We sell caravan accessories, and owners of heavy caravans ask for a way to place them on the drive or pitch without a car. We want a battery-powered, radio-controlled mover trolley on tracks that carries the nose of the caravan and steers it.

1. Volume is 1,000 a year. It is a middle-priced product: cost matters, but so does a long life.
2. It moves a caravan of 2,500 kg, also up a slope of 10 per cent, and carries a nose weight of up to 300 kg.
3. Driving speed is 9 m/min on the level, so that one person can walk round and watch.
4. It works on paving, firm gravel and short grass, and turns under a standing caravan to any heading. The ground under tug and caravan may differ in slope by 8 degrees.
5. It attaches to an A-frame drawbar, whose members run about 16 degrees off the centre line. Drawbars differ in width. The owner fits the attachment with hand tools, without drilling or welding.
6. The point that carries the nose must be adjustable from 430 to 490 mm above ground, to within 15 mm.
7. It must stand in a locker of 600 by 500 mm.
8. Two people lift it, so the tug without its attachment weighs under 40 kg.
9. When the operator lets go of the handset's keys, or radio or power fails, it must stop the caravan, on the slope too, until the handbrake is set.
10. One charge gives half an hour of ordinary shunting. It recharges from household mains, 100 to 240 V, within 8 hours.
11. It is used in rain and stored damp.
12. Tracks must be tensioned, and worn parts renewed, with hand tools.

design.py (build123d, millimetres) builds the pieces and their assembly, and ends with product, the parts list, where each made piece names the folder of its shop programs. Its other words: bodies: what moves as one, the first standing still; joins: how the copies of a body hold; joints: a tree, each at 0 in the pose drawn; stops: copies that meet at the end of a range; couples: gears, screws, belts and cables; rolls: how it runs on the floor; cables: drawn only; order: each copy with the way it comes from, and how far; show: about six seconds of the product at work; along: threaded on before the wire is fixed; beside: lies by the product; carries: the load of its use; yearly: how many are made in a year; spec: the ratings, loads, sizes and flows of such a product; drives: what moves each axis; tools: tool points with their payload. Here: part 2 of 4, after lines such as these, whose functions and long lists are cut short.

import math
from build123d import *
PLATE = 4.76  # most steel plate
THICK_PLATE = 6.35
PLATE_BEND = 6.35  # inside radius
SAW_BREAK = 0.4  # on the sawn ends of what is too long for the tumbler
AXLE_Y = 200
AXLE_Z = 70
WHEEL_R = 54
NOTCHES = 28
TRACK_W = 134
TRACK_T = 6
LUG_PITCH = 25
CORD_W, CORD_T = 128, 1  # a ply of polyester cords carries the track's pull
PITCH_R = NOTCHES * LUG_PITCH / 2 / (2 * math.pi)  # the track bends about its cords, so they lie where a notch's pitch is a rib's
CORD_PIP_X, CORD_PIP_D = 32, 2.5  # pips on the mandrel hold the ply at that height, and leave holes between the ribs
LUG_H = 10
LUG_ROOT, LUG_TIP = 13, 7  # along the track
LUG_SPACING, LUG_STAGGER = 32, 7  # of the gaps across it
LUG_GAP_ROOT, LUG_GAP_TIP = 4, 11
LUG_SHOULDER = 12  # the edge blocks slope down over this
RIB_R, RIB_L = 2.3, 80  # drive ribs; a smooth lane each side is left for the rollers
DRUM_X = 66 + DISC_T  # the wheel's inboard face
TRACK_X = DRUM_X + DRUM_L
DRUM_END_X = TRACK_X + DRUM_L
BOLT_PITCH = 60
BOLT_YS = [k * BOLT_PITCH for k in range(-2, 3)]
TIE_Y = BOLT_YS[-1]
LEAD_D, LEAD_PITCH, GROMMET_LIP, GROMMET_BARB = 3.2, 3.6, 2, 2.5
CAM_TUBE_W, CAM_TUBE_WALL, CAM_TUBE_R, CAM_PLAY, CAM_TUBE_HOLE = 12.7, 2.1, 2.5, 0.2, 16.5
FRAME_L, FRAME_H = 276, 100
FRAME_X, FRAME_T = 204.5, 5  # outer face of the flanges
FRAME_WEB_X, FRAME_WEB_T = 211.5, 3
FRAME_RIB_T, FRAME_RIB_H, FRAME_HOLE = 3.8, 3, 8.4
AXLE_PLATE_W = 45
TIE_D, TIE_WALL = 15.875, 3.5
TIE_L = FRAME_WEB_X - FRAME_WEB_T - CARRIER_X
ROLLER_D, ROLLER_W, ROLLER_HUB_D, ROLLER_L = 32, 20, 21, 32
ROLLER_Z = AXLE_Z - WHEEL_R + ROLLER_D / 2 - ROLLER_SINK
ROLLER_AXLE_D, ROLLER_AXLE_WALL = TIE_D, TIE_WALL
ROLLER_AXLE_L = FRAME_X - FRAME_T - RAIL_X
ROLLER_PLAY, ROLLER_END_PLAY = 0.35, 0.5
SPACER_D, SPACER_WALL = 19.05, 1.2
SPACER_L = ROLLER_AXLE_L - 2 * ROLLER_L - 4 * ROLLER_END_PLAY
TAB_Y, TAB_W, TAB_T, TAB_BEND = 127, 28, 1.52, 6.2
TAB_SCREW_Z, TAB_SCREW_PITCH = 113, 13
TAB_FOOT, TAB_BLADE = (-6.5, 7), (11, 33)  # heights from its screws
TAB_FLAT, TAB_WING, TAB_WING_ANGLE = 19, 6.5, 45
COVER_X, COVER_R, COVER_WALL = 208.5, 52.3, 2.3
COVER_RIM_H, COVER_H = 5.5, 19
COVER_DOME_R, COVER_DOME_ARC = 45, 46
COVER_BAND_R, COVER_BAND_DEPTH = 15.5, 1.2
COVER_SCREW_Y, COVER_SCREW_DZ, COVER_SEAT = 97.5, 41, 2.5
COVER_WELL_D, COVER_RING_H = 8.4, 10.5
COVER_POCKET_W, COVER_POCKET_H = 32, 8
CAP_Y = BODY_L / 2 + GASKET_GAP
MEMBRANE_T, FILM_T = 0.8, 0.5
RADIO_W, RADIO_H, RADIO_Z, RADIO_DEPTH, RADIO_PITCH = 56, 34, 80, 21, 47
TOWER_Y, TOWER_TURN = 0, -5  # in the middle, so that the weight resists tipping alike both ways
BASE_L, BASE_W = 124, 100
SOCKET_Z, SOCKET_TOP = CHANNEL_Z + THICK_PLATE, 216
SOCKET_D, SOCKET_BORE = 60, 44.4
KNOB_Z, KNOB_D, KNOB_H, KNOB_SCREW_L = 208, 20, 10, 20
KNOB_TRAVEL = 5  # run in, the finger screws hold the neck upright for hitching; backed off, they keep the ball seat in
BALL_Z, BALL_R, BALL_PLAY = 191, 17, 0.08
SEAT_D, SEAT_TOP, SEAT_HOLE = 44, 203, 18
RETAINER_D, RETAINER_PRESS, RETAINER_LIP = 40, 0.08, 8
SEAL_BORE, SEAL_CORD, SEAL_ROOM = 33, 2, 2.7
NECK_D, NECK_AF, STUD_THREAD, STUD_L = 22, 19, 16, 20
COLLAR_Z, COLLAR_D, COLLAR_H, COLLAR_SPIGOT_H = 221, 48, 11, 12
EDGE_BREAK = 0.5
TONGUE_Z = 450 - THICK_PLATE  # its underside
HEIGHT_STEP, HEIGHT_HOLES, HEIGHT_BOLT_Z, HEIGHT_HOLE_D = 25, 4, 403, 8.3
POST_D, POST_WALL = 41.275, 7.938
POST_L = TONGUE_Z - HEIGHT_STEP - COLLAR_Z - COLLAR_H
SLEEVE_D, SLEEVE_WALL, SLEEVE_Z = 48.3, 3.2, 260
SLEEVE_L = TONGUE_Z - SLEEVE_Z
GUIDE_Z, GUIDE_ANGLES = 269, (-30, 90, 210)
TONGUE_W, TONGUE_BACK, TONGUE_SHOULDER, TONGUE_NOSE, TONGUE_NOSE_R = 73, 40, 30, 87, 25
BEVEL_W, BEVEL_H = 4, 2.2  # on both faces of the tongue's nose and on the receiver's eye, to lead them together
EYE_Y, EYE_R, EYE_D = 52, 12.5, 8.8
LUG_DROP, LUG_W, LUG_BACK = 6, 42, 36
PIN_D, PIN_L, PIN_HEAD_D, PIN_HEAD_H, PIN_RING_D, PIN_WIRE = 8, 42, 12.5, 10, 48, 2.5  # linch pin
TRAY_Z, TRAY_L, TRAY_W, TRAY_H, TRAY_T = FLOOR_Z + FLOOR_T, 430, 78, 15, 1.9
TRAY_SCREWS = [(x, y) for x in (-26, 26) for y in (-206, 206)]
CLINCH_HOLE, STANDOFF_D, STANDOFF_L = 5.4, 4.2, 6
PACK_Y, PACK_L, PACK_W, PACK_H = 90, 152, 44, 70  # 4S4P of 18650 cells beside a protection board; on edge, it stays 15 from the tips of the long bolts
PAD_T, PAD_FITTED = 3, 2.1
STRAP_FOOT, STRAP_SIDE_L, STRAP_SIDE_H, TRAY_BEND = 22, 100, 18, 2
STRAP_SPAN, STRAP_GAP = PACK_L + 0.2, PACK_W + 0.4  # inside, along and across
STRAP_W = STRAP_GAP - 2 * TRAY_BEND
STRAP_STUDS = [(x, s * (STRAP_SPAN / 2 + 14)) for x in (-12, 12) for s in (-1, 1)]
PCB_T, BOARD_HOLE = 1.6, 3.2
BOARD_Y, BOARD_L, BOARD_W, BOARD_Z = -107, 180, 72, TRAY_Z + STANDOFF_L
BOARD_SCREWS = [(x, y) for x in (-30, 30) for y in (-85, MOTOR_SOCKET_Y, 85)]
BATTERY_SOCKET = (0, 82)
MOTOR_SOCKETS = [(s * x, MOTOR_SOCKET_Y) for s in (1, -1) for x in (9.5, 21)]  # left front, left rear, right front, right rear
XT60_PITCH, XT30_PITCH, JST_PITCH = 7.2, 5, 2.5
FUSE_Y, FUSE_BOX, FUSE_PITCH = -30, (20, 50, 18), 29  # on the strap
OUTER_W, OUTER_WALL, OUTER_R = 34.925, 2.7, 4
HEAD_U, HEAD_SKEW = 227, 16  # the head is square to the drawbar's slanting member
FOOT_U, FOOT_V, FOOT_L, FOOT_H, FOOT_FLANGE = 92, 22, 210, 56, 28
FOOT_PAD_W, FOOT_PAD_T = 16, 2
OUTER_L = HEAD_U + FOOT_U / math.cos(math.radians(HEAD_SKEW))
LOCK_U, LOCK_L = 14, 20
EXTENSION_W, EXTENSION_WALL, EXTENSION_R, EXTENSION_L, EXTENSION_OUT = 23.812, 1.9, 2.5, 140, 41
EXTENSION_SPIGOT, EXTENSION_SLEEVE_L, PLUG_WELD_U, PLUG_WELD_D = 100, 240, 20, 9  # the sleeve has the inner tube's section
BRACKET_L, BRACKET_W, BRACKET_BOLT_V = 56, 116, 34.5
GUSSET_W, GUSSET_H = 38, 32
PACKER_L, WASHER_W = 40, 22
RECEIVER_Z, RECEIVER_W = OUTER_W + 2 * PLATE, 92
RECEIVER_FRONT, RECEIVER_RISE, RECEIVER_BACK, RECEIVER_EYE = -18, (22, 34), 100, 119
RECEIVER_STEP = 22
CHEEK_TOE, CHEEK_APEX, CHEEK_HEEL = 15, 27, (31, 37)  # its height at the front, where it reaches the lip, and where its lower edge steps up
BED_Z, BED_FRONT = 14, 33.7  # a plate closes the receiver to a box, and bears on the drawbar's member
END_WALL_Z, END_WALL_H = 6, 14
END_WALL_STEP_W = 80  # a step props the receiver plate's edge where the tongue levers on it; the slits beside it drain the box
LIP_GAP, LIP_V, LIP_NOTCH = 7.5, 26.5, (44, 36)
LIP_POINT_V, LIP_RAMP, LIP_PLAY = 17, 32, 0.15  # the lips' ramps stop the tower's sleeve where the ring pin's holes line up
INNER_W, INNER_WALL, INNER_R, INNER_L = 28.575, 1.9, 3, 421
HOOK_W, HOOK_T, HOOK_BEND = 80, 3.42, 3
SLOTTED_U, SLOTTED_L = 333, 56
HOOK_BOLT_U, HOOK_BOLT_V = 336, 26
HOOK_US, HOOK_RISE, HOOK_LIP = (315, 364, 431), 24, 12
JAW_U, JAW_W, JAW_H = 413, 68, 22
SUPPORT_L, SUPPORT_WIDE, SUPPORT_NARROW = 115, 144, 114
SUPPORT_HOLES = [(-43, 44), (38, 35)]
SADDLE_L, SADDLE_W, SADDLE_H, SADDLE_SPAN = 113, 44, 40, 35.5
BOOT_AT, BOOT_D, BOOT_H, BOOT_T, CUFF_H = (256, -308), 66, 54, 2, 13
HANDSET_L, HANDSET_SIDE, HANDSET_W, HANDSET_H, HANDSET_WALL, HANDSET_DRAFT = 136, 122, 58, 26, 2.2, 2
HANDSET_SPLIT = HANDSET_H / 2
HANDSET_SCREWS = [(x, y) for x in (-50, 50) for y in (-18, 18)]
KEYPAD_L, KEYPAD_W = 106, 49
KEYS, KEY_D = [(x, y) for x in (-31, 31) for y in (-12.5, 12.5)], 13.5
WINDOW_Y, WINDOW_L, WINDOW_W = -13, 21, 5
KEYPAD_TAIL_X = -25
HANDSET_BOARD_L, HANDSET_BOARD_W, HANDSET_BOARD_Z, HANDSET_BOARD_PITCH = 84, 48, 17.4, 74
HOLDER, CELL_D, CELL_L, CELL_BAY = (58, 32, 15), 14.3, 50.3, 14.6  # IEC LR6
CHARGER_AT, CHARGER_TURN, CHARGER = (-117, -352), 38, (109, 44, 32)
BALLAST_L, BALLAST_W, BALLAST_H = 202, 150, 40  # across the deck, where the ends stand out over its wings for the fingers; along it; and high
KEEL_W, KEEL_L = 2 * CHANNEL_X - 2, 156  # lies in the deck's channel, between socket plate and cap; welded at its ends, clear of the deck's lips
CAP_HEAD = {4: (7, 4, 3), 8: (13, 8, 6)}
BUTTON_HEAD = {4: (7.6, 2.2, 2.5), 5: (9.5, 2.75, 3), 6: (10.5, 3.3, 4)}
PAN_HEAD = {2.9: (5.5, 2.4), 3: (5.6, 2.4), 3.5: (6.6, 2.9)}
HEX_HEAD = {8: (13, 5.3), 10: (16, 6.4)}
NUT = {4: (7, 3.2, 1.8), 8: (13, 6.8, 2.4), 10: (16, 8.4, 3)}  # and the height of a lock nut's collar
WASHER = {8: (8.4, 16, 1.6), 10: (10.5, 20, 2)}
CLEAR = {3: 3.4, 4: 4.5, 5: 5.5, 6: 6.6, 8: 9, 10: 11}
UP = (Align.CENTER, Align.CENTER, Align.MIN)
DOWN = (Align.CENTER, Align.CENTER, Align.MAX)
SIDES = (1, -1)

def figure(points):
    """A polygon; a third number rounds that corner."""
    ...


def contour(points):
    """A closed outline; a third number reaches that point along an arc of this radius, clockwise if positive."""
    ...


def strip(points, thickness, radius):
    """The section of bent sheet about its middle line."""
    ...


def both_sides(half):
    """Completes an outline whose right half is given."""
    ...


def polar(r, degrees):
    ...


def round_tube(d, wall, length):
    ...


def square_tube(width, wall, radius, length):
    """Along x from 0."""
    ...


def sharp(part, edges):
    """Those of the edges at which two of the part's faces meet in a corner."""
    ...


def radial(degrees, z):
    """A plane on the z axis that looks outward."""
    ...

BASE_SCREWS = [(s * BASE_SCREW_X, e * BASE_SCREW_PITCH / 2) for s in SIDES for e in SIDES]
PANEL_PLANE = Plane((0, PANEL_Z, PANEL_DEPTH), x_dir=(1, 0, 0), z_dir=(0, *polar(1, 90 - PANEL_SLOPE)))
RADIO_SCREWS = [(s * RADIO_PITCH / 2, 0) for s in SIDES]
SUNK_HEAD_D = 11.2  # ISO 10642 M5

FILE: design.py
def make_cable_tie():
    """Drawn tight round a motor's two leads behind the grommet, it keeps a pull off the motor's tags."""
    with BuildPart() as tie:
        with BuildSketch():
            SlotCenterToCenter(LEAD_PITCH, LEAD_D + 2, rotation=90)
            with Locations((LEAD_D / 2 + 2.5, 0)):
                Rectangle(4, 4.5)
            SlotCenterToCenter(LEAD_PITCH, LEAD_D, rotation=90, mode=Mode.SUBTRACT)
        extrude(amount=-2.5)
    return tie.part


# ================================================================ track: x across, about the middle of the loop
def round_the_track(per_lug, phase):
    """Places on the inside of the loop, looking outward, per_lug of them to a row of lugs. Along the cords their pitch is the same all round."""
    straight, turn = per_lug * 2 * AXLE_Y // LUG_PITCH, per_lug * NOTCHES // 4
    half = [Pos(0, AXLE_Y - (k + phase) * LUG_PITCH / per_lug, 0) for k in range(straight)]
    half += [Pos(0, -AXLE_Y, 0) * Rot((k + phase) * 180 / turn, 0, 0) for k in range(turn)]
    return [Rot(a, 0, 0) * place * Pos(0, 0, WHEEL_R) for a in (0, 180) for place in half]


def lug_row():
    """Four blocks; their roots are sunk 1 into the belt."""
    gaps = [LUG_STAGGER + k * LUG_SPACING for k in (-1, 0, 1)]
    root, tip = TRACK_T - 1, TRACK_T + LUG_H
    with BuildPart() as row:
        with BuildSketch(Plane.XZ):
            add(figure(both_sides([(TRACK_W / 2, root), (TRACK_W / 2 - LUG_SHOULDER, tip)])))
            with Locations([(x, 0) for x in gaps]):
                add(figure(both_sides([(LUG_GAP_ROOT / 2, root), (LUG_GAP_TIP / 2, tip)])), mode=Mode.SUBTRACT)
        extrude(amount=LUG_ROOT, both=True)
        extrude(Plane.YZ * figure(both_sides([(LUG_ROOT / 2, root), (LUG_TIP / 2, tip)])), amount=TRACK_W, both=True, mode=Mode.INTERSECT)
    return row.part


def make_track_cord():
    with BuildPart() as cord:
        with BuildSketch(Plane.YZ):
            SlotCenterToCenter(2 * AXLE_Y, 2 * PITCH_R + CORD_T)
            SlotCenterToCenter(2 * AXLE_Y, 2 * PITCH_R - CORD_T, mode=Mode.SUBTRACT)
        extrude(amount=CORD_W / 2, both=True)
    return cord.part


def make_track():
    with BuildPart() as track:
        with BuildSketch(Plane.YZ):
            SlotCenterToCenter(2 * AXLE_Y, 2 * (WHEEL_R + TRACK_T))
            SlotCenterToCenter(2 * AXLE_Y, 2 * WHEEL_R, mode=Mode.SUBTRACT)
        extrude(amount=TRACK_W / 2, both=True)
        with Locations(round_the_track(2, 0)):
            Cylinder(RIB_R, RIB_L, rotation=(0, 90, 0))
        with Locations([place * Rot(0, 0, 180 * k) for k, place in enumerate(round_the_track(1, 0.5))]):  # every other row is turned round
            add(lug_row())
        add(make_track_cord(), mode=Mode.SUBTRACT)
        with Locations([place * Pos(CORD_PIP_X * (-1) ** k, 0, -1) for k, place in enumerate(round_the_track(1, 0.25))]):
            Cylinder(CORD_PIP_D / 2, PITCH_R - WHEEL_R + 1, align=UP, mode=Mode.SUBTRACT)
    return track.part


# ================================================================ side frames: x along the tug, y up from the axles, z outward
COVER_SCREWS = [(e * COVER_SCREW_Y, s * COVER_SCREW_DZ) for e in SIDES for s in SIDES]
TAB_SCREWS = [(e * TAB_Y + s * TAB_SCREW_PITCH / 2, TAB_SCREW_Z - AXLE_Z) for e in SIDES for s in SIDES]
ROLLER_BOLTS = [(y, ROLLER_Z - AXLE_Z) for y in BOLT_YS]
TIE_BOLTS = [(e * TIE_Y, 0) for e in SIDES]
KEY_HOLES = [(e * (TIE_Y - BOLT_PITCH), 0) for e in SIDES]  # a long key reaches the motor plates' bolts, to tension the track


def frame_section():
    """A hat whose crown is a channel for the axle plates; 0 is the flanges' outer face."""
    channel, web = AXLE_PLATE_W / 2 + 0.2, FRAME_WEB_X - FRAME_X
    rib = channel + FRAME_RIB_T
    outside = [(channel, web), (channel, web + FRAME_RIB_H, 0.5), (rib, web + FRAME_RIB_H, 0.5), (rib, 0, 0.5), (FRAME_H / 2, 0, 0.8),
               (FRAME_H / 2, -FRAME_T, 0.8), (channel, -FRAME_T, 1.5), (channel, web - FRAME_WEB_T, 1)]
    return figure(both_sides(outside))


def make_side_frame():
    with BuildPart() as frame:
        extrude(Plane.YZ * frame_section(), amount=FRAME_L / 2, both=True)
        with Locations(ROLLER_BOLTS + TIE_BOLTS + KEY_HOLES):
            Hole(FRAME_HOLE / 2)
        Hole(CAM_TUBE_HOLE / 2)
        with Locations(COVER_SCREWS + TAB_SCREWS):
            Hole(2)  # M4
    return frame.part


def make_tie_tube():
    return round_tube(TIE_D, TIE_WALL, TIE_L)


def make_roller_axle():
    return round_tube(ROLLER_AXLE_D, ROLLER_AXLE_WALL, ROLLER_AXLE_L)


def make_roller_spacer():
    return round_tube(SPACER_D, SPACER_WALL, SPACER_L)


ROLLER_MIDDLE = ROLLER_L - ROLLER_W / 2


def make_roller():
    """Hub, web and tread, all drafted from the middle of the tread."""
    bore, hub, tread, mid = (ROLLER_AXLE_D + ROLLER_PLAY) / 2, ROLLER_HUB_D / 2, ROLLER_D / 2, ROLLER_MIDDLE
    near = ROLLER_L - ROLLER_W
    with BuildPart() as roller:
        revolve(Plane.XZ * figure([(bore + 0.2, 0), (hub - 0.2, 0), (hub, mid - 1.5, 0.8), (tread - 2.5, mid - 1.5, 0.8), (tread - 2.3, near), (tread - 0.1, near), (tread, mid),
                                   (tread - 0.1, ROLLER_L), (tread - 2.3, ROLLER_L), (tread - 2.5, mid + 1.5, 0.8), (hub, mid + 1.5, 0.8), (hub - 0.15, ROLLER_L),
                                   (bore + 0.1, ROLLER_L), (bore, mid)]), Axis.Z)
    return roller.part


def make_guide_tab():
    """Origin between its screws; the blade's wings lead the track in."""
    reach, rise = polar(TAB_WING, TAB_WING_ANGLE)
    blade = both_sides([(TAB_FLAT / 2, TAB_T / 2), (TAB_FLAT / 2 + reach, TAB_T / 2 + rise)])
    neck = TAB_FLAT / 2 - 3
    with BuildPart() as tab:
        extrude(Plane.XZ.offset(-TAB_BLADE[1]) * strip([blade[2], blade[3], blade[0], blade[1]], TAB_T, TAB_BEND), amount=TAB_BLADE[1] - TAB_BLADE[0], dir=(0, -1, 0))
        with BuildSketch():
            add(figure(both_sides([(TAB_W / 2, TAB_FOOT[0], 1.5), (TAB_W / 2, TAB_FOOT[1], 1.5), (neck, TAB_FOOT[1], 1), (neck, TAB_BLADE[0])])))
            with GridLocations(TAB_SCREW_PITCH, 0, 2, 1):
                Circle(CLEAR[4] / 2, mode=Mode.SUBTRACT)
        extrude(amount=TAB_T)
    return tab.part


def cover_form(inset=0.0):
    """The side cover's skin as a solid: a rim, a dome, and a sunk band along it; with an inset, the room inside."""
    foot, rim, top = -1 if inset else 0, COVER_RIM_H - inset, COVER_H - inset
    edge = COVER_R - inset
    half = contour([(0, foot), (0, top - COVER_BAND_DEPTH), (COVER_BAND_R + 0.3 * inset, top - COVER_BAND_DEPTH), (COVER_BAND_R + 1.5 + 0.3 * inset, top),
                    (COVER_DOME_R - 0.45 * inset, rim, COVER_DOME_ARC - inset), (edge - 1.5 + inset / 2, rim), (edge - 0.15, rim - 1.35 + inset / 2, 1.4 - inset / 2), (edge, foot)])
    with BuildPart() as form:
        extrude(Plane.YZ * half, amount=AXLE_Y, both=True)
        mirror(about=Plane.XZ)
        for e in SIDES:
            revolve(Plane((e * AXLE_Y, 0, 0), x_dir=(0, -e, 0), z_dir=(-e, 0, 0)) * half, Axis((e * AXLE_Y, 0, 0), (0, 0, 1)), 180)
        with BuildSketch(Plane.XY.offset(foot)):  # pockets over the tabs' feet
            with Locations([(e * TAB_Y, COVER_R + 0.8 - inset) for e in SIDES]):
                Rectangle(COVER_POCKET_W - 2 * inset, 16, align=(Align.CENTER, Align.MAX))
        extrude(amount=COVER_POCKET_H - inset - foot, taper=2)
    return form.part


def make_side_cover():
    foot = FRAME_X - COVER_X
    ring = COVER_WELL_D / 2 + 1.9
    with BuildPart() as cover:
        add(cover_form())
        add(cover_form(COVER_WALL), mode=Mode.SUBTRACT)
        for x, y in COVER_SCREWS:  # screw wells, on feet that stand on the frame
            well = contour([(CLEAR[4] / 2 + 0.1, foot), (4.2, foot), (4.4, COVER_SEAT - COVER_WALL), (ring - 0.15, COVER_SEAT - COVER_WALL), (ring, COVER_RIM_H - 1),
                            (ring - 0.15, COVER_RING_H), (CLEAR[4] / 2, COVER_RING_H), (CLEAR[4] / 2, COVER_SEAT)])
            revolve(Plane((x, y, 0), x_dir=(1, 0, 0), z_dir=(0, -1, 0)) * well, Axis((x, y, 0), (0, 0, 1)))
        with Locations([(x, y, COVER_SEAT) for x, y in COVER_SCREWS]):
            Cone(COVER_WELL_D / 2 - 0.1, COVER_WELL_D / 2 + 0.2, COVER_H, align=UP, mode=Mode.SUBTRACT)
    return cover.part


# ================================================================ tower: the tongue points to -y
def make_socket_plate():
    with BuildPart() as plate:
        with BuildSketch():
            RectangleRounded(BASE_W, BASE_L, 3)
            with Locations(BASE_SCREWS):
                Circle(CLEAR[4] / 2, mode=Mode.SUBTRACT)
        extrude(amount=THICK_PLATE)
    return plate.part


SOCKET_H = SOCKET_TOP - SOCKET_Z
SOCKET_OUTSIDE = [(SOCKET_D / 2 - 0.3, SOCKET_H), (SOCKET_D / 2, SOCKET_H - 0.3), (SOCKET_D / 2, 0)]
SOCKET_INSIDE = [(SOCKET_BORE / 2 + 1, SOCKET_H), (SOCKET_BORE / 2, SOCKET_H - 1), (SOCKET_BORE / 2, 0)]
KNOB_ANGLES = (0, 90, 180, 270)


def make_socket():
    with BuildPart() as socket:
        revolve(Plane.XZ * contour(SOCKET_OUTSIDE + SOCKET_INSIDE[::-1]), Axis.Z)
        for angle in KNOB_ANGLES:
            with Locations(radial(angle, KNOB_Z - SOCKET_Z)):
                Cylinder(4, SOCKET_D, align=UP, mode=Mode.SUBTRACT)  # M8
    return socket.part


def make_finger_screw():
    with BuildPart() as screw:
        Cylinder(4, KNOB_SCREW_L, align=DOWN)
        chamfer(screw.edges().sort_by(Axis.Z)[0], 0.8)
        Cylinder(KNOB_D / 2, KNOB_H, align=UP)
        fillet(screw.edges().sort_by(Axis.Z)[-1], 2)
        with PolarLocations(KNOB_D / 2 + 0.3, 12):
            Cylinder(1.3, KNOB_H, align=UP, mode=Mode.SUBTRACT)
    return screw.part


# The ball joint's pieces have their origin at the ball's centre.
CUP_R = BALL_R + BALL_PLAY
_SEAT_FOOT, _SEAT_TOP = SOCKET_Z - BALL_Z, SEAT_TOP - BALL_Z
SEAT_OUTSIDE = [(SEAT_D / 2 - 0.4, _SEAT_TOP), (SEAT_D / 2, _SEAT_TOP - 0.4), (SEAT_D / 2, _SEAT_FOOT + 1), (SEAT_D / 2 - 1, _SEAT_FOOT)]
SEAL_Z = -SEAL_ROOM / 2
SEAT_INSIDE = [(RETAINER_D / 2 + 0.4, _SEAT_TOP), (RETAINER_D / 2, _SEAT_TOP - 0.8), (RETAINER_D / 2, SEAL_Z), (math.sqrt(CUP_R**2 - SEAL_Z**2), SEAL_Z),
               (SEAT_HOLE / 2, -math.sqrt(CUP_R**2 - SEAT_HOLE**2 / 4), CUP_R), (SEAT_HOLE / 2, _SEAT_FOOT)]


def make_ball_seat():
    with BuildPart() as seat:
        revolve(Plane.XZ * contour(SEAT_INSIDE + SEAT_OUTSIDE[::-1]), Axis.Z)
    return seat.part


_RING, _LIP = (RETAINER_D + RETAINER_PRESS) / 2, math.sqrt(CUP_R**2 - RETAINER_LIP**2)
RETAINER_OUTSIDE = [(_RING - 0.4, SEAL_Z), (_RING, SEAL_Z + 1), (_RING, _SEAT_TOP)]
RETAINER_INSIDE = [(SEAL_BORE / 2 + SEAL_CORD, SEAL_Z), (SEAL_BORE / 2 + SEAL_CORD, -SEAL_Z), (math.sqrt(CUP_R**2 - SEAL_Z**2), -SEAL_Z),
                   (_LIP, RETAINER_LIP, -CUP_R), (_LIP, RETAINER_LIP + 0.8)]
RETAINER_MOUTH = [(_LIP + 3, _SEAT_TOP), (_LIP, RETAINER_LIP + 0.8)]


def make_ball_retainer():
    with BuildPart() as retainer:
        revolve(Plane.XZ * contour(RETAINER_INSIDE + RETAINER_MOUTH[:1] + RETAINER_OUTSIDE[::-1]), Axis.Z)
    return retainer.part


def make_ball_seal():
    with BuildPart() as seal:
        Torus((SEAL_BORE + SEAL_CORD) / 2, SEAL_CORD / 2)
    return seal.part


NECK_Z, STUD_Z = math.sqrt(BALL_R**2 - NECK_D**2 / 4), COLLAR_Z - BALL_Z
BALL_FLAT = 5  # radius of the flat at its pole, a pocket for grease
STUD_BALL_END = [(BALL_FLAT, -math.sqrt(BALL_R**2 - BALL_FLAT**2)), (NECK_D / 2, NECK_Z, -BALL_R)]
STUD_RELIEF_D, STUD_RELIEF_W = 13, 4.15
STUD_THREAD_END = [(STUD_THREAD / 2 - 1.5, STUD_Z + STUD_L), (STUD_THREAD / 2, STUD_Z + STUD_L - 1.5), (STUD_THREAD / 2, STUD_Z), (NECK_D / 2, STUD_Z)]
FLATS_Z = STUD_Z - 10


def make_ball_stud():
    with BuildPart() as stud:
        revolve(Plane.XZ * contour([(0, STUD_BALL_END[0][1])] + STUD_BALL_END + STUD_THREAD_END[::-1] + [(0, STUD_Z + STUD_L)]), Axis.Z)
        with BuildSketch(Plane.XY.offset(STUD_Z)):
            Circle(STUD_THREAD)
            Circle(STUD_RELIEF_D / 2, mode=Mode.SUBTRACT)
        extrude(amount=STUD_RELIEF_W, mode=Mode.SUBTRACT)
        with Locations([(s * (NECK_AF / 2 + 5), 0, FLATS_Z) for s in SIDES]):  # spanner flats
            Box(10, NECK_D, STUD_Z - FLATS_Z, align=UP, mode=Mode.SUBTRACT)
    return stud.part


_SPIGOT, COLLAR_L = POST_D / 2 - POST_WALL - 0.15, COLLAR_H + COLLAR_SPIGOT_H
COLLAR_OUTSIDE = [(_SPIGOT - 1, COLLAR_L), (_SPIGOT, COLLAR_L - 1), (_SPIGOT, COLLAR_H), (COLLAR_D / 2 - EDGE_BREAK, COLLAR_H), (COLLAR_D / 2, COLLAR_H - EDGE_BREAK),
                  (COLLAR_D / 2, EDGE_BREAK), (COLLAR_D / 2 - EDGE_BREAK, 0)]


def make_collar():
    with BuildPart() as collar:
        revolve(Plane.XZ * contour([(STUD_THREAD / 2, COLLAR_L)] + COLLAR_OUTSIDE + [(STUD_THREAD / 2, 0)]), Axis.Z)  # M16 through
    return collar.part


POST_Z = COLLAR_Z + COLLAR_H


def make_tower_post():
    with BuildPart() as post:
        add(round_tube(POST_D, POST_WALL, POST_L))
        for angle, d in ((0, HEIGHT_HOLE_D), (180, 8)):  # the far wall is tapped M8
            with Locations(radial(angle, HEIGHT_BOLT_Z - POST_Z)):
                Cylinder(d / 2, POST_D, align=UP, mode=Mode.SUBTRACT)
    return post.part


HEIGHT_HOLE_ZS = [HEIGHT_BOLT_Z + (1 - k) * HEIGHT_STEP - SLEEVE_Z for k in range(HEIGHT_HOLES)]


def make_tower_sleeve():
    with BuildPart() as sleeve:
        add(round_tube(SLEEVE_D, SLEEVE_WALL, SLEEVE_L))
        with Locations([radial(0, z) for z in HEIGHT_HOLE_ZS]):
            Cylinder(HEIGHT_HOLE_D / 2, 2 * SLEEVE_D, mode=Mode.SUBTRACT)
        with Locations([radial(a, GUIDE_Z - SLEEVE_Z) for a in GUIDE_ANGLES]):
            Cylinder(2.5, SLEEVE_D, align=UP, mode=Mode.SUBTRACT)  # M5
    return sleeve.part


def eye(back):
    """The right half of the tab that the ring pin passes."""
    return [(EYE_R, back, 3), (EYE_R, EYE_Y + EYE_R, EYE_R - 0.5)]


TONGUE_TIP, TONGUE_FLANK = (TONGUE_NOSE_R - 5, -TONGUE_NOSE), (TONGUE_W / 2, -TONGUE_SHOULDER)
# The bevel follows nose and flanks, and runs out past the shoulders.
TONGUE_BEVEL = both_sides([(*TONGUE_TIP, TONGUE_NOSE_R), tuple(tip + 3 * (flank - tip) for tip, flank in zip(TONGUE_TIP, TONGUE_FLANK))])


def tongue_blank():
    with BuildPart() as tongue:
        with BuildSketch():
            add(figure(both_sides([(*TONGUE_TIP, TONGUE_NOSE_R), (*TONGUE_FLANK, 80), (TONGUE_W / 2, TONGUE_BACK, 2), *eye(TONGUE_BACK)])))
            with Locations((0, 0), (0, EYE_Y)):
                Circle(EYE_D / 2, mode=Mode.SUBTRACT)
        extrude(amount=THICK_PLATE)
    return tongue.part


def make_tongue():
    with BuildPart() as tongue:
        extrude(figure(TONGUE_BEVEL), amount=THICK_PLATE)
        for end in (0, -1):
            face = tongue.faces().sort_by(Axis.Z)[end]
            chamfer(face.edges().sort_by(Axis.Y)[:-1], BEVEL_W, BEVEL_H, reference=face)
        add(tongue_blank(), mode=Mode.INTERSECT)
    return tongue.part


def make_pin_lug():
    with BuildPart() as lug:
        with BuildSketch():
            add(figure(both_sides([(LUG_W / 2, 16), (LUG_W / 2, LUG_BACK, 2), *eye(LUG_BACK)])))
            Circle(SLEEVE_D / 2, mode=Mode.SUBTRACT)
            with Locations((0, EYE_Y)):
                Circle(EYE_D / 2, mode=Mode.SUBTRACT)
        extrude(amount=PLATE)
    return lug.part


def make_ring_pin():
    with BuildPart() as pin:
        Cylinder(PIN_HEAD_D / 2, PIN_HEAD_H, align=UP)
        fillet(pin.edges().sort_by(Axis.Z)[-1], 2.5)
        Cylinder(PIN_D / 2, PIN_L, align=DOWN)
        chamfer(pin.edges().sort_by(Axis.Z)[0], 1.5)
        with Locations((0, 0, PIN_HEAD_H / 2)):
            Cylinder(PIN_WIRE / 2 + 0.1, 2 * PIN_HEAD_D, rotation=(0, 90, 0), mode=Mode.SUBTRACT)
    return pin.part


_HOOP, _SHANK = (PIN_RING_D - PIN_WIRE) / 2, (PIN_HEAD_D + PIN_WIRE) / 2
PIN_RING_DROP = math.sqrt(_HOOP**2 - _SHANK**2) + _HOOP
PIN_RING_LEAN = math.degrees(math.asin((PIN_D + PIN_WIRE + 0.1) / 2 / PIN_RING_DROP))  # snapped shut, it lies on the pin


def make_pin_ring():
    with BuildPart() as ring:
        with BuildLine(Plane.XZ) as path:
            Line((0.5, 0), (_SHANK, 0))
            ThreePointArc((_SHANK, 0), (0, -PIN_RING_DROP), (-_SHANK, 0))
            Line((-_SHANK, 0), (-0.5, 0))
            fillet([v for v in path.vertices() if abs(v.X) > 1], 1.5 * PIN_WIRE)
        with BuildSketch(Plane((0.5, 0, 0), z_dir=(1, 0, 0))):
            Circle(PIN_WIRE / 2)
        sweep(path=path.wires()[0])
    return ring.part


# ================================================================ electrics
def make_tray():
    """Slides into the body with battery and board on it, and passes the board's heat to the body's floor."""
    wall = (TRAY_W - TRAY_T) / 2
    with BuildPart() as tray:
        extrude(Plane.XZ * strip([(-wall, TRAY_H), (-wall, TRAY_T / 2), (wall, TRAY_T / 2), (wall, TRAY_H)], TRAY_T, TRAY_BEND), amount=TRAY_L / 2, both=True)
        with Locations(TRAY_SCREWS):
            Hole(CLINCH_HOLE / 2)
        with Locations([(x, BOARD_Y + y) for x, y in BOARD_SCREWS]):
            Hole(STANDOFF_D / 2)
        with Locations([(x, PACK_Y + y) for x, y in STRAP_STUDS]):
            Hole(2)
    return tray.part


STRAP_RISE = PACK_H + 2 * PAD_FITTED
FUSE_SCREWS = [(s * FUSE_PITCH / 2, FUSE_Y) for s in SIDES]


def make_battery_strap():
    wall, low = (STRAP_SPAN + TRAY_T) / 2, TRAY_T / 2
    half = [(wall + STRAP_FOOT, low), (wall, low), (wall, low + STRAP_RISE)]
    side = [((STRAP_GAP + TRAY_T) / 2, STRAP_RISE - STRAP_SIDE_H), ((STRAP_GAP + TRAY_T) / 2, low + STRAP_RISE)]
    with BuildPart() as strap:
        extrude(Plane.YZ * strip(both_sides(half), TRAY_T, TRAY_BEND), amount=STRAP_W / 2, both=True)
        extrude(Plane.XZ * strip(both_sides(side), TRAY_T, TRAY_BEND), amount=STRAP_SIDE_L / 2, both=True)
        with Locations(STRAP_STUDS):
            Hole(CLEAR[4] / 2)
        with Locations(FUSE_SCREWS):
            Hole(STANDOFF_D / 2)
    return strap.part


def make_battery_pad():
    with BuildPart() as pad:
        with BuildSketch():
            RectangleRounded(STRAP_W - 2, PACK_L - 12, 4)
        extrude(amount=PAD_T)
    return pad.part


def make_battery():
    """Two rows of eight cells stand upright in shrink sleeve, beside the protection board."""
    cell = PACK_L / 8
    with BuildPart() as pack:
        with BuildSketch():
            with Locations((cell - PACK_W / 2, 0)):
                with GridLocations(cell, cell, 2, 8):
                    Circle(cell / 2 - 0.1)
                Rectangle(cell, PACK_L - 5)
            RectangleRounded(PACK_W, PACK_L - cell + 4, 2)
        extrude(amount=PACK_H)
    return pack.part


def make_fuse_holder():
    with BuildPart() as holder:
        Box(*FUSE_BOX, align=UP)
        chamfer(holder.edges().group_by(Axis.Z)[-1], 2)
        with BuildSketch():
            SlotCenterToCenter(FUSE_PITCH, 9)
            with GridLocations(FUSE_PITCH, 0, 2, 1):
                Circle(CLEAR[3] / 2, mode=Mode.SUBTRACT)
        extrude(amount=PCB_T)
    return holder.part


def bare_board(width, length, *holes):
    """holes: (spots, diameter)."""
    with BuildPart() as board:
        with BuildSketch():
            RectangleRounded(width, length, 2)
            for spots, d in holes:
                with Locations(spots):
                    Circle(d / 2, mode=Mode.SUBTRACT)
        extrude(amount=PCB_T)
    return board.part


def make_main_board():
    battery_pins = [(BATTERY_SOCKET[0] + s * XT60_PITCH / 2, BATTERY_SOCKET[1]) for s in SIDES]
    motor_pins = [(x, y + s * XT30_PITCH / 2) for x, y in MOTOR_SOCKETS for s in SIDES]
    return bare_board(BOARD_W, BOARD_L, (BOARD_SCREWS, BOARD_HOLE), (battery_pins, 4.5), (motor_pins, 1.8))


def make_radio_board():
    return bare_board(RADIO_W, RADIO_H, (RADIO_SCREWS, BOARD_HOLE))


def make_heat_pad():
    with BuildPart() as pad:
        Box(42, 44, 4.5, align=UP)  # the board presses it 0.4 thinner
    return pad.part


PLUG_H = 5  # what stands out of its socket
SOCKET_WALL, PLUG_GRIP = 0.7, 0.015


def keyed(size, inset):
    """A connector's outline; two cut corners key it."""
    x, y = size[0] / 2 - inset, size[1] / 2 - inset
    return figure([(-x, -y), (x - y / 2, -y), (x, -y / 2), (x, y / 2), (x - y / 2, y), (-x, y)])


def connector_socket(size):
    with BuildPart() as socket:
        extrude(keyed(size, 0), amount=size[2])
        extrude(Plane.XY.offset(size[2]) * keyed(size, SOCKET_WALL), amount=-size[2] / 2, mode=Mode.SUBTRACT)
    return socket.part


def connector_plug(size):
    with BuildPart() as plug:
        extrude(Plane.XY.offset(size[2]) * keyed(size, 0), amount=PLUG_H)
        extrude(Plane.XY.offset(size[2]) * keyed(size, SOCKET_WALL - PLUG_GRIP), amount=-size[2] / 2)
    return plug.part


def make_charging_socket():
    with BuildPart() as socket:
        revolve(Plane.XZ * contour([(0, 1), (1, 1), (1, -7), (2.9, -7), (2.9, 2), (5, 2), (5, 0), (4, 0), (4, -8), (3.25, -8), (3.25, -13), (0, -13)]), Axis.Z)
    return socket.part


# ================================================================ outer crossbar: x along the tube; its head is turned by HEAD_SKEW
SKEW = math.tan(math.radians(HEAD_SKEW))
RECEIVER_BOLTS = [(0, s * BRACKET_BOLT_V) for s in SIDES]
RECEIVER_TOP, RECEIVER_END = RECEIVER_STEP + PLATE, RECEIVER_EYE + EYE_R
RECEIVER_OUTSIDE = RECEIVER_W + 2 * THICK_PLATE


def make_outer_tube():
    with BuildPart() as tube:
        add(square_tube(OUTER_W, OUTER_WALL, OUTER_R, OUTER_L + OUTER_W))
        split(bisect_by=Plane((OUTER_L, 0, 0), z_dir=(*polar(1, -HEAD_SKEW), 0)), keep=Keep.BOTTOM)
        with Locations(Location((LOCK_U, 0, 0), (90, 0, 0))):
            Cylinder(CLEAR[8] / 2, OUTER_W, align=UP, mode=Mode.SUBTRACT)
    return tube.part


def make_extension_tube():
    return square_tube(EXTENSION_W, EXTENSION_WALL, EXTENSION_R, EXTENSION_L)


PLUG_WELD_WALLS = [(0, 1, 0), (0, 0, -1)]  # the extension tube lies on these two


def make_extension_sleeve():
    """Drawn out, it is what the lock bolt clamps; the inner tube then goes over the extension tube and butts on this, since the bar is a strut between the drawbar's members."""
    with BuildPart() as sleeve:
        add(square_tube(INNER_W, INNER_WALL, INNER_R, EXTENSION_SLEEVE_L))
        for wall in PLUG_WELD_WALLS:
            with Locations(Plane((PLUG_WELD_U, 0, 0), z_dir=wall)):
                Cylinder(PLUG_WELD_D / 2, INNER_W, align=UP, mode=Mode.SUBTRACT)
    return sleeve.part


def make_angle_foot():
    """Bears on the inside of the drawbar's member; x = 0 is the face that the tube meets."""
    top = FOOT_H - PLATE / 2
    with BuildPart() as foot:
        extrude(Plane.XZ * strip([(PLATE / 2, 0), (PLATE / 2, top), (PLATE - FOOT_FLANGE, top)], PLATE, PLATE_BEND), amount=FOOT_L / 2, both=True)
        fillet(foot.edges().filter_by(Axis.X).group_by(Axis.Z)[0], 5)
    return foot.part


def make_foot_pad():
    with BuildPart() as pad:
        with BuildSketch():
            RectangleRounded(FOOT_PAD_W, FOOT_L - 6, 2)
        extrude(amount=FOOT_PAD_T)
    return pad.part


def make_bracket_plate():
    u, v = BRACKET_L / 2, BRACKET_W / 2
    with BuildPart() as plate:
        with BuildSketch():
            add(figure([(e * u, e * u * SKEW + s * v, 2) for e, s in ((-1, -1), (1, -1), (1, 1), (-1, 1))]))
            with Locations(RECEIVER_BOLTS):
                SlotCenterToCenter(12, CLEAR[10], mode=Mode.SUBTRACT)
        extrude(amount=PLATE)
    return plate.part


def make_gusset():
    with BuildPart() as gusset:
        extrude(figure([(0, 0), (0, -GUSSET_H), (3, -GUSSET_H), (GUSSET_W, -3), (GUSSET_W, 0)]), amount=PLATE / 2, both=True)
    return gusset.part


def make_clamp_plate():
    with BuildPart() as plate:
        with BuildSketch():
            RectangleRounded(PACKER_L, RECEIVER_OUTSIDE, 5)
            with Locations(RECEIVER_BOLTS):
                Circle(CLEAR[10] / 2, mode=Mode.SUBTRACT)
        extrude(amount=PLATE)
    return plate.part


def make_square_washer():
    with BuildPart() as washer:
        with BuildSketch():
            RectangleRounded(WASHER_W, WASHER_W, 5)
            Circle(CLEAR[10] / 2, mode=Mode.SUBTRACT)
        extrude(amount=PLATE)
    return washer.part

def receiver_blank():
    """Stepped to reach under the drawbar's member; the tongue slides along it, and the ring pin passes its eye."""
    low, end = PLATE / 2, RECEIVER_END
    middle = [(RECEIVER_FRONT, low), (RECEIVER_RISE[0], low), (RECEIVER_RISE[1], low + RECEIVER_STEP), (end + 1, low + RECEIVER_STEP)]
    half = [(RECEIVER_W / 2, RECEIVER_FRONT), (RECEIVER_W / 2, RECEIVER_BACK), (EYE_R, RECEIVER_BACK, 3), (EYE_R, end, EYE_R - 1)]
    with BuildPart() as plate:
        extrude(Plane.XZ * strip(middle, PLATE, PLATE_BEND), amount=RECEIVER_W, both=True)
        extrude(figure([(u, v, *r) for v, u, *r in both_sides(half)]), amount=RECEIVER_TOP, mode=Mode.INTERSECT)
        with Locations(RECEIVER_BOLTS):
            Hole(CLEAR[10] / 2)
        with Locations((RECEIVER_EYE, 0)):
            Hole(EYE_D / 2)
    return plate.part


def make_receiver_plate():
    with BuildPart() as plate:
        add(receiver_blank())
        bevel = [(RECEIVER_END - BEVEL_W, RECEIVER_TOP), (RECEIVER_END, RECEIVER_TOP - BEVEL_H), (RECEIVER_END, RECEIVER_TOP)]
        extrude(Plane.XZ * figure(bevel), amount=EYE_R, both=True, mode=Mode.SUBTRACT)
    return plate.part


def make_bed_plate():
    with BuildPart() as plate:
        Box(RECEIVER_BACK - BED_FRONT, RECEIVER_W, PLATE, align=(Align.MIN, Align.CENTER, Align.MIN))
    return plate.part


def make_end_wall():
    """Hooks round the outside of the drawbar's member."""
    side, step = RECEIVER_OUTSIDE / 2, END_WALL_STEP_W / 2
    with BuildPart() as wall:
        extrude(figure(both_sides([(side, 0, 4), (side, END_WALL_H), (step, END_WALL_H), (step, RECEIVER_STEP - END_WALL_Z)])), amount=PLATE)
    return wall.part


def lip_ramp(v):
    """Where the ramp that stops the tower's sleeve is at v from the middle."""
    across, along = polar(1, LIP_RAMP)
    return RECEIVER_EYE - EYE_Y - (SLEEVE_D / 2 + LIP_PLAY - v * across) / along, v


def make_left_cheek():
    """A side of the receiver, with the folded lip that holds the tongue. Its top edge climbs through the fold, so it is deepest where the pull bends it most."""
    side, lip = RECEIVER_W / 2, RECEIVER_TOP + LIP_GAP
    knee, outer = lip - PLATE_BEND, PLATE_BEND + THICK_PLATE
    fold = (PLATE_BEND + 0.38 * THICK_PLATE) * math.pi / 2  # its width in the flat
    climb = (CHEEK_APEX - RECEIVER_FRONT) * fold / (knee + fold - CHEEK_TOE)
    start = Plane((CHEEK_APEX - climb, side - PLATE_BEND, knee), x_dir=(0, 1, 0), z_dir=(1, 0, 0))
    ahead = start * figure([(0, 0), (2 * outer, 0), (2 * outer, 2 * outer), (0, 2 * outer)])
    with BuildPart() as cheek:
        with BuildSketch(start):
            Circle(outer)
            Circle(PLATE_BEND, mode=Mode.SUBTRACT)
            Rectangle(outer, outer, align=Align.MIN, mode=Mode.INTERSECT)
        extrude(amount=RECEIVER_BACK - start.origin.X)
        add(Solid.extrude_linear_with_rotation(ahead, start.origin, (climb, 0, 0), 90), mode=Mode.SUBTRACT)
        web = [(RECEIVER_FRONT, 0), (CHEEK_HEEL[0], 0, 3), (CHEEK_HEEL[1], BED_Z, 6), (RECEIVER_BACK, BED_Z), (RECEIVER_BACK, knee), (start.origin.X, knee), (RECEIVER_FRONT, CHEEK_TOE, 2)]
        extrude(Plane.XZ.offset(-side) * figure(web), amount=THICK_PLATE, dir=(0, 1, 0))
        plan = [(CHEEK_APEX, start.origin.Y), (CHEEK_APEX + 6, LIP_NOTCH[1]), (*LIP_NOTCH, 2), (LIP_NOTCH[0], LIP_POINT_V + 2), (*lip_ramp(LIP_POINT_V), 1), (*lip_ramp(LIP_V), 8),
                (RECEIVER_BACK, LIP_V, 6), (RECEIVER_BACK, start.origin.Y)]
        extrude(Plane.XY.offset(lip) * figure(plan), amount=THICK_PLATE)
    return cheek.part


def make_right_cheek():
    with BuildPart() as cheek:
        add(make_left_cheek())
        mirror(about=Plane.XZ, mode=Mode.REPLACE)
    return cheek.part


# ================================================================ inner crossbar: x along the tube
HOOK_BOLTS = [(HOOK_BOLT_U, s * HOOK_BOLT_V) for s in SIDES]


def make_inner_tube():
    with BuildPart() as tube:
        add(square_tube(INNER_W, INNER_WALL, INNER_R, INNER_L))
        chamfer(tube.faces().filter_by(Axis.X).edges(), SAW_BREAK)
    return tube.part


def make_slotted_plate():
    with BuildPart() as plate:
        with BuildSketch():
            RectangleRounded(SLOTTED_L, HOOK_W, 4)
            with Locations([(0, v) for _, v in HOOK_BOLTS]):
                SlotCenterToCenter(24, CLEAR[8], mode=Mode.SUBTRACT)
        extrude(amount=PLATE)
    return plate.part


def make_jaw_plate():
    with BuildPart() as jaw:
        extrude(figure(both_sides([(JAW_W / 2, 0, 5), (JAW_W / 2, JAW_H, 3)])), amount=PLATE)
    return jaw.part


def make_hook():
    low, high = HOOK_T / 2, HOOK_T / 2 + HOOK_RISE
    middle = [(HOOK_US[0], low), (HOOK_US[1], low), (HOOK_US[1], high), (HOOK_US[2], high), (HOOK_US[2], high - HOOK_LIP)]
    with BuildPart() as hook:
        extrude(Plane.XZ * strip(middle, HOOK_T, HOOK_BEND), amount=HOOK_W / 2, both=True)
        fillet(hook.edges().filter_by(Axis.Z).group_by(Axis.X)[0], 4)
        with BuildSketch():
            with Locations([(u + 4, v) for u, v in HOOK_BOLTS]):
                SlotCenterToCenter(12, CLEAR[8])
        extrude(amount=HOOK_T, mode=Mode.SUBTRACT)
    return hook.part


# ================================================================ support plate, saddle clamp, boot and ballast
def make_support_plate():
    u = SUPPORT_L / 2
    with BuildPart() as plate:
        with BuildSketch():
            add(figure([(-u, -SUPPORT_WIDE / 2, 2), (u, -SUPPORT_NARROW / 2, 2), (u, SUPPORT_NARROW / 2, 2), (-u, SUPPORT_WIDE / 2, 2)]))
            with Locations([(x, s * y) for x, y in SUPPORT_HOLES for s in SIDES]):
                Circle(CLEAR[10] / 2, mode=Mode.SUBTRACT)
        extrude(amount=THICK_PLATE)
    return plate.part


def make_saddle_clamp():
    wall = (SADDLE_SPAN + PLATE) / 2
    with BuildPart() as saddle:
        section = strip(both_sides([(SADDLE_L / 2, PLATE / 2), (wall, PLATE / 2), (wall, SADDLE_H - PLATE / 2)]), PLATE, PLATE_BEND)
        extrude(Plane.XZ * section, amount=SADDLE_W / 2, both=True)
        fillet([e for e in saddle.edges().filter_by(Axis.Z) if abs(e.center().X) > SADDLE_L / 2 - 1], 2)
        with Locations([(s * SUPPORT_HOLES[0][1], 0) for s in SIDES]):
            Hole(CLEAR[10] / 2)
    return saddle.part


def make_boot_wall():
    return round_tube(BOOT_D, BOOT_T, BOOT_H)


def make_boot_cuff():
    return round_tube(BOOT_D + 2 * BOOT_T, BOOT_T, CUFF_H)


def make_boot_floor():
    with BuildPart() as floor:
        Cylinder(BOOT_D / 2 - BOOT_T, BOOT_T, align=UP)
    return floor.part


def make_ballast_block():
    with BuildPart() as block:
        Box(BALLAST_L, BALLAST_W, BALLAST_H, align=UP)
        chamfer(block.edges(), 2)
    return block.part


def make_ballast_keel():
    with BuildPart() as keel:
        Box(KEEL_W, KEEL_L, THICK_PLATE, align=UP)
    return keel.part


# ================================================================ handset: each shell rises from the split at z = 0
HANDSET_PEGS = [(s * HANDSET_BOARD_PITCH / 2, e * 14) for s in SIDES for e in SIDES]  # the board is heat-staked on them
HANDSET_PEG_D, HANDSET_PEG_HOLE, STAKE_D, STAKE_H = 2.3, 2.5, 4.2, 1
HANDSET_SEAT, HANDSET_LIP, HANDSET_LIP_INSET, HANDSET_PLAY = 2.5, 1.5, 1, 0.2
HANDSET_FILLET, HANDSET_BOSS_FILLET = HANDSET_WALL / 2, 0.6  # inside the top shell


def handset_outline(inset=0.0):
    end, side = HANDSET_L / 2, (HANDSET_SIDE / 2, HANDSET_W / 2)
    with BuildSketch() as outline:
        with BuildLine():
            for s in SIDES:
                ThreePointArc((s * side[0], -side[1]), (s * end, 0), (s * side[0], side[1]))
                Line((-side[0], s * side[1]), (side[0], s * side[1]))
        make_face()
        fillet(outline.vertices(), 4)
        if inset:
            offset(amount=-inset)
    return outline.sketch


def handset_form(inset, top):
    """A shell's skin as a solid; with an inset, the room inside it. The top's ends slope down."""
    sunk = 1 if inset else 0
    height = HANDSET_SPLIT - inset - (MEMBRANE_T if top and inset else 0)
    with BuildPart() as form:
        extrude(Plane.XY.offset(-sunk) * handset_outline(inset), amount=height + sunk, taper=HANDSET_DRAFT)
        if not (top and inset):
            fillet(form.edges().group_by(Axis.Z)[-1], 0.6 if inset else 1.8)
        for s in SIDES if top else ():
            split(bisect_by=Plane((s * (KEYPAD_L / 2 + 2.5), 0, HANDSET_SPLIT), z_dir=(s * 0.4, 0, 1)).offset(-inset), keep=Keep.BOTTOM)
        if top and inset:  # all round, under the slopes too
            fillet([e for e in sharp(form, form.edges()) if e.center().Z > 0 and not (e.geom_type == GeomType.LINE and abs((e % 0.5).Y) > 0.99)], HANDSET_FILLET)
    return form.part


def handset_top(staked):
    """Before it is staked, its pegs are longer by the volume of their heads."""
    under, board = HANDSET_SPLIT - HANDSET_WALL - MEMBRANE_T, HANDSET_BOARD_Z + PCB_T - HANDSET_SPLIT
    with BuildPart() as shell:
        add(handset_form(0, True))
        with BuildSketch():  # a lip into the bottom shell
            add(handset_outline(HANDSET_LIP_INSET + HANDSET_PLAY))
        extrude(amount=-HANDSET_LIP)
        extrude(handset_outline(HANDSET_WALL + 0.03), amount=-HANDSET_LIP, mode=Mode.SUBTRACT)
        add(handset_form(HANDSET_WALL, True), mode=Mode.SUBTRACT)
        with Locations(HANDSET_SCREWS):
            Cone(2.8, 2.95, under + 0.5, align=UP)
            Cone(1.18, 1.08, 9, align=UP, mode=Mode.SUBTRACT)
        with Locations([(x, y, board) for x, y in HANDSET_PEGS]):
            Cone(1.7, 1.8, under + 0.5 - board, align=UP)
            Cylinder(HANDSET_PEG_D / 2, PCB_T, align=DOWN)
            with Locations((0, 0, -PCB_T)):
                if staked:
                    Cone(HANDSET_PEG_D / 2, STAKE_D / 2, STAKE_H, align=DOWN)
                else:
                    spread = STAKE_D / HANDSET_PEG_D
                    Cylinder(HANDSET_PEG_D / 2, STAKE_H * (1 + spread + spread**2) / 3, align=DOWN)
        roof = shell.faces().filter_by(Plane.XY).sort_by_distance((0, 0, under))[0]
        fillet([e for root in roof.inner_wires() for e in root.edges()], HANDSET_BOSS_FILLET)
        with BuildSketch(Plane.XY.offset(HANDSET_SPLIT - MEMBRANE_T)):
            RectangleRounded(KEYPAD_L + 0.6, KEYPAD_W + 0.6, 1.3)
        extrude(amount=1, taper=-3, mode=Mode.SUBTRACT)
        with BuildSketch(Plane.XY.offset(under - 0.5)):
            with Locations((0, WINDOW_Y)):  # the battery lamps shine through the keypad here
                SlotOverall(WINDOW_L, WINDOW_W)
            with Locations((KEYPAD_TAIL_X, 0)):
                SlotOverall(12, 2.4, rotation=90)
        extrude(amount=4, taper=-2, mode=Mode.SUBTRACT)
    return shell.part


def make_handset_top():
    return handset_top(staked=True)


def make_handset_bottom():
    with BuildPart() as shell:
        add(handset_form(0, False))
        add(handset_form(HANDSET_WALL, False), mode=Mode.SUBTRACT)
        extrude(handset_outline(HANDSET_LIP_INSET), amount=HANDSET_LIP + 0.2, mode=Mode.SUBTRACT)
        with Locations(HANDSET_SCREWS):
            Cone(4.3, 4.5, HANDSET_SPLIT - 1, align=UP)
            Cylinder(1.6, HANDSET_SEAT, align=UP, mode=Mode.SUBTRACT)
            with Locations((0, 0, HANDSET_SEAT)):
                Cone(2.95, 3.15, HANDSET_SPLIT, align=UP, mode=Mode.SUBTRACT)
    return shell.part


def make_keypad():
    with BuildPart() as keypad:
        with BuildSketch():
            RectangleRounded(KEYPAD_L, KEYPAD_W, 1)
        extrude(amount=MEMBRANE_T)
        with Locations([(x, y, MEMBRANE_T) for x, y in KEYS]):
            Cone(KEY_D / 2, KEY_D / 2 - 0.8, 0.7, align=UP)
        with BuildSketch(Plane.XY.offset(MEMBRANE_T)):
            with Locations((0, WINDOW_Y)):
                SlotOverall(WINDOW_L, WINDOW_W)
        extrude(amount=-0.3, mode=Mode.SUBTRACT)
    return keypad.part


def make_handset_board():
    return bare_board(HANDSET_BOARD_L, HANDSET_BOARD_W, (HANDSET_PEGS, HANDSET_PEG_HOLE), ([(0, s * 7.5) for s in SIDES], 3.3))


CELL_SPOTS = [(0, s * (CELL_BAY / 2 + 0.3), CELL_BAY / 2 + 0.6) for s in SIDES]


def make_cell_holder():
    with BuildPart() as holder:
        Box(*HOLDER, align=UP)
        with Locations(CELL_SPOTS):
            Cylinder(CELL_BAY / 2, CELL_L, rotation=(0, 90, 0), mode=Mode.SUBTRACT)
            Box(CELL_L, CELL_D - 0.7, CELL_D, align=UP, mode=Mode.SUBTRACT)  # its walls clip over the cells
    return holder.part


def make_cell():
    with BuildPart() as cell:
        Cylinder(CELL_D / 2, CELL_L - 1.2, align=UP)
        chamfer(cell.edges().filter_by(GeomType.CIRCLE), 0.4)
        Cylinder(2.55, CELL_L, align=UP)
    return cell.part


# ================================================================ charger: x from its low-voltage end to its mains end
CHARGER_LEAD_Z, CHARGER_TAILS = 14, (14, 38)
CHARGER_SEAM, CHARGER_LAMP = 0.6, (6, 2)


def bend_relief(start, length, d):
    """A ribbed sleeve along z."""
    with BuildPart() as relief:
        with Locations((0, 0, start)):
            Cylinder(d / 2 - 1, length, align=UP)
        for k in range(4):
            with Locations((0, 0, start + k * length / 4)):
                Cylinder(d / 2 - 0.2 * k, length / 7, align=UP)
    return relief.part


def make_charger():
    with BuildPart() as charger:
        Box(*CHARGER, align=UP)
        fillet(charger.edges(), 3)
        with BuildSketch(Plane.XY.offset(CHARGER[2] / 2)):  # where its two shells meet
            Rectangle(*CHARGER[:2])
            RectangleRounded(*(side - 2 * CHARGER_SEAM for side in CHARGER[:2]), 3 - CHARGER_SEAM, mode=Mode.SUBTRACT)
        extrude(amount=CHARGER_SEAM / 2, both=True, mode=Mode.SUBTRACT)
        with BuildSketch(Plane.XY.offset(CHARGER[2])):  # its lamp
            with Locations((CHARGER_LAMP[0] + 1 - CHARGER[0] / 2, 0)):
                SlotOverall(*CHARGER_LAMP)
        extrude(amount=-CHARGER_SEAM, mode=Mode.SUBTRACT)
        with Locations(Location((-CHARGER[0] / 2, 0, CHARGER_LEAD_Z), (0, -90, 0))):
            add(bend_relief(0, CHARGER_TAILS[0], 9))
        with Locations(Location((CHARGER[0] / 2, 0, CHARGER_LEAD_Z), (0, 90, 0))):  # the mains cord's connector
            Cone(6.5, 5, CHARGER_TAILS[1] - 16, align=UP)
            add(bend_relief(CHARGER_TAILS[1] - 16, 16, 9))
    return charger.part


DC_PLUG_D, DC_PLUG_L, MAINS_PLUG_H, MAINS_PLUG_L = 9.5, 29, 13.7, 52


def make_charging_plug():
    with BuildPart() as plug:
        Cylinder(2.75, 10, align=DOWN)  # barrel 5.5 x 2.1
        Cylinder(1.05, 10, align=DOWN, mode=Mode.SUBTRACT)
        Cylinder(DC_PLUG_D / 2, DC_PLUG_L - 12, align=UP)
        add(bend_relief(DC_PLUG_L - 12, 12, 7.5))
    return plug.part


def make_mains_plug():
    """Europlug CEE 7/16."""
    with BuildPart() as plug:
        for z, width, flat, high in ((0, 35.3, 26, MAINS_PLUG_H), (19, 35.3, 26, MAINS_PLUG_H), (34, 17, 11, 10)):
            with BuildSketch(Plane.XY.offset(z)):
                add(figure(both_sides([(flat / 2, -high / 2), (width / 2, 0), (flat / 2, high / 2)])))
        loft(ruled=True)
        with GridLocations(18.6, 0, 2, 1):
            Cylinder(2, 19, align=DOWN)
        add(bend_relief(34, MAINS_PLUG_L - 34, 9.5))
    return plug.part


# ================================================================ screws, nuts and washers
def hex_recess(key, top, depth):
    with BuildPart() as recess:
        with BuildSketch(Plane.XY.offset(top)):
            RegularPolygon(key / 2, 6, major_radius=False)
        extrude(amount=-depth)
    return recess.part


def screw(d, length, head, recess=None, point=0.5):
    """The head's outline (radius, height) runs from the shank to the top's middle."""
    with BuildPart() as part:
        tip = [(0, -length), (max(d / 2 - point, 0.3), -length), (d / 2, 1.2 * point - length)]
        revolve(Plane.XZ * contour(tip + head), Axis.Z)
        if recess:
            add(recess, mode=Mode.SUBTRACT)
    return part.part


def cap_screw(d, length):
    across, high, key = CAP_HEAD[d]
    return screw(d, length, [(d / 2, 0), (across / 2, 0), (across / 2, 0.9 * high), (0.45 * across, high), (0, high)], hex_recess(key, high, 0.55 * high))


def button_screw(d, length):
    across, high, key = BUTTON_HEAD[d]
    return screw(d, length, [(d / 2, 0), (across / 2, 0), (across / 2, 0.15 * high), (0.62 * key, high, -0.6 * across), (0, high)], hex_recess(key, high, 0.6 * high))


def sunk_screw(length):
    return screw(5, length, [(2.5, 2.5 - SUNK_HEAD_D / 2), (SUNK_HEAD_D / 2, 0), (0, 0)], hex_recess(3, 0, 2))


def pan_screw(d, length, point=0.4):
    across, high = PAN_HEAD[d]
    with BuildPart() as cross:
        with Locations((0, 0, high)):
            for turn in (0, 90):
                Box(0.5 * across, 0.12 * across, high / 2, rotation=(0, 0, turn), align=DOWN)
    return screw(d, length, [(d / 2, 0), (across / 2, 0), (across / 2, high / 2), (0.3 * across, high, -0.4 * across), (0, high)], cross.part, point)


def hexagon(flats, high):
    with BuildPart() as head:
        with BuildSketch():
            RegularPolygon(flats / 2, 6, major_radius=False)
        extrude(amount=high)
        corner, land = 0.6 * flats, 0.49 * flats
        revolve(Plane.XZ * contour([(0, 0), (land, 0), (corner, 0.08 * flats), (corner, high - 0.08 * flats), (land, high), (0, high)]), Axis.Z, mode=Mode.INTERSECT)
    return head.part


def hex_bolt(d, length):
    with BuildPart() as bolt:
        add(screw(d, length, [(d / 2, 0), (0, 0)]))
        add(hexagon(*HEX_HEAD[d]))
    return bolt.part


def nut(d, high=None, locking=False):
    flats, usual, collar = NUT[d]
    with BuildPart() as part:
        add(hexagon(flats, high or usual))
        if locking:
            with Locations((0, 0, usual)):
                Cone(0.47 * flats, 0.4 * flats, collar, align=UP)
        Hole(d / 2)
    return part.part


def washer(d):
    bore, across, thick = WASHER[d]
    return round_tube(across, (across - bore) / 2, thick)


def make_clinch_nut():
    with BuildPart() as part:
        Cylinder(3.95, 2, align=UP)
        Cylinder(CLINCH_HOLE / 2, 0.9, align=DOWN)
        Hole(2)
    return part.part


def make_clinch_stud():
    with BuildPart() as stud:
        Cylinder(2, 10, align=UP)
    return stud.part


# ================================================================ places
WHEELS = {"left front": (1, -1), "left rear": (1, 1), "right front": (-1, -1), "right rear": (-1, 1)}
AXLES = [Plane((0, e * AXLE_Y, AXLE_Z), x_dir=(0, e, 0), z_dir=(s, 0, 0)).location for s, e in WHEELS.values()]
FLANKS = [Plane((0, 0, AXLE_Z), x_dir=(0, s, 0), z_dir=(s, 0, 0)).location for s in SIDES]
CAPS = [Plane((0, e * CAP_Y, 0), x_dir=(-e, 0, 0), z_dir=(0, e, 0)).location for e in (-1, 1)]
PANELS = [cap * PANEL_PLANE.location for cap in CAPS]
OVER = Rot(180, 0, 0)
INNER_HALVES = [axle * Pos(0, 0, DRUM_X) for axle in AXLES]
OUTER_HALVES = [axle * Pos(0, 0, DRUM_END_X) * OVER for axle in AXLES]
TRACKS = [Pos(s * TRACK_X, 0, AXLE_Z) for s in SIDES]
DECK = Pos(0, TOWER_Y, 0)
TOWER = DECK * Rot(0, 0, TOWER_TURN)
PIN = TOWER * Pos(0, EYE_Y, TONGUE_Z + THICK_PLATE)
KNOBS = [DECK * radial(a, KNOB_Z).offset(NECK_D / 2 + KNOB_TRAVEL + KNOB_SCREW_L).location for a in KNOB_ANGLES]
HEIGHT_BOLT = TOWER * radial(0, HEIGHT_BOLT_Z).offset(SLEEVE_D / 2).location
STRAP = Pos(0, PACK_Y, TRAY_Z + TRAY_T)
FUSE = STRAP * Pos(0, FUSE_Y, STRAP_RISE + STANDOFF_L)
BOARD = Pos(0, BOARD_Y, BOARD_Z)
RADIO = CAPS[0] * Pos(0, RADIO_Z, RADIO_DEPTH) * OVER
RADIO_SOCKET = (13, -11)
BATTERY_PLUG = BOARD * Pos(*BATTERY_SOCKET, PCB_T)
MOTOR_PLUGS = [BOARD * Pos(x, y, PCB_T) * Rot(0, 0, 90) for x, y in MOTOR_SOCKETS]
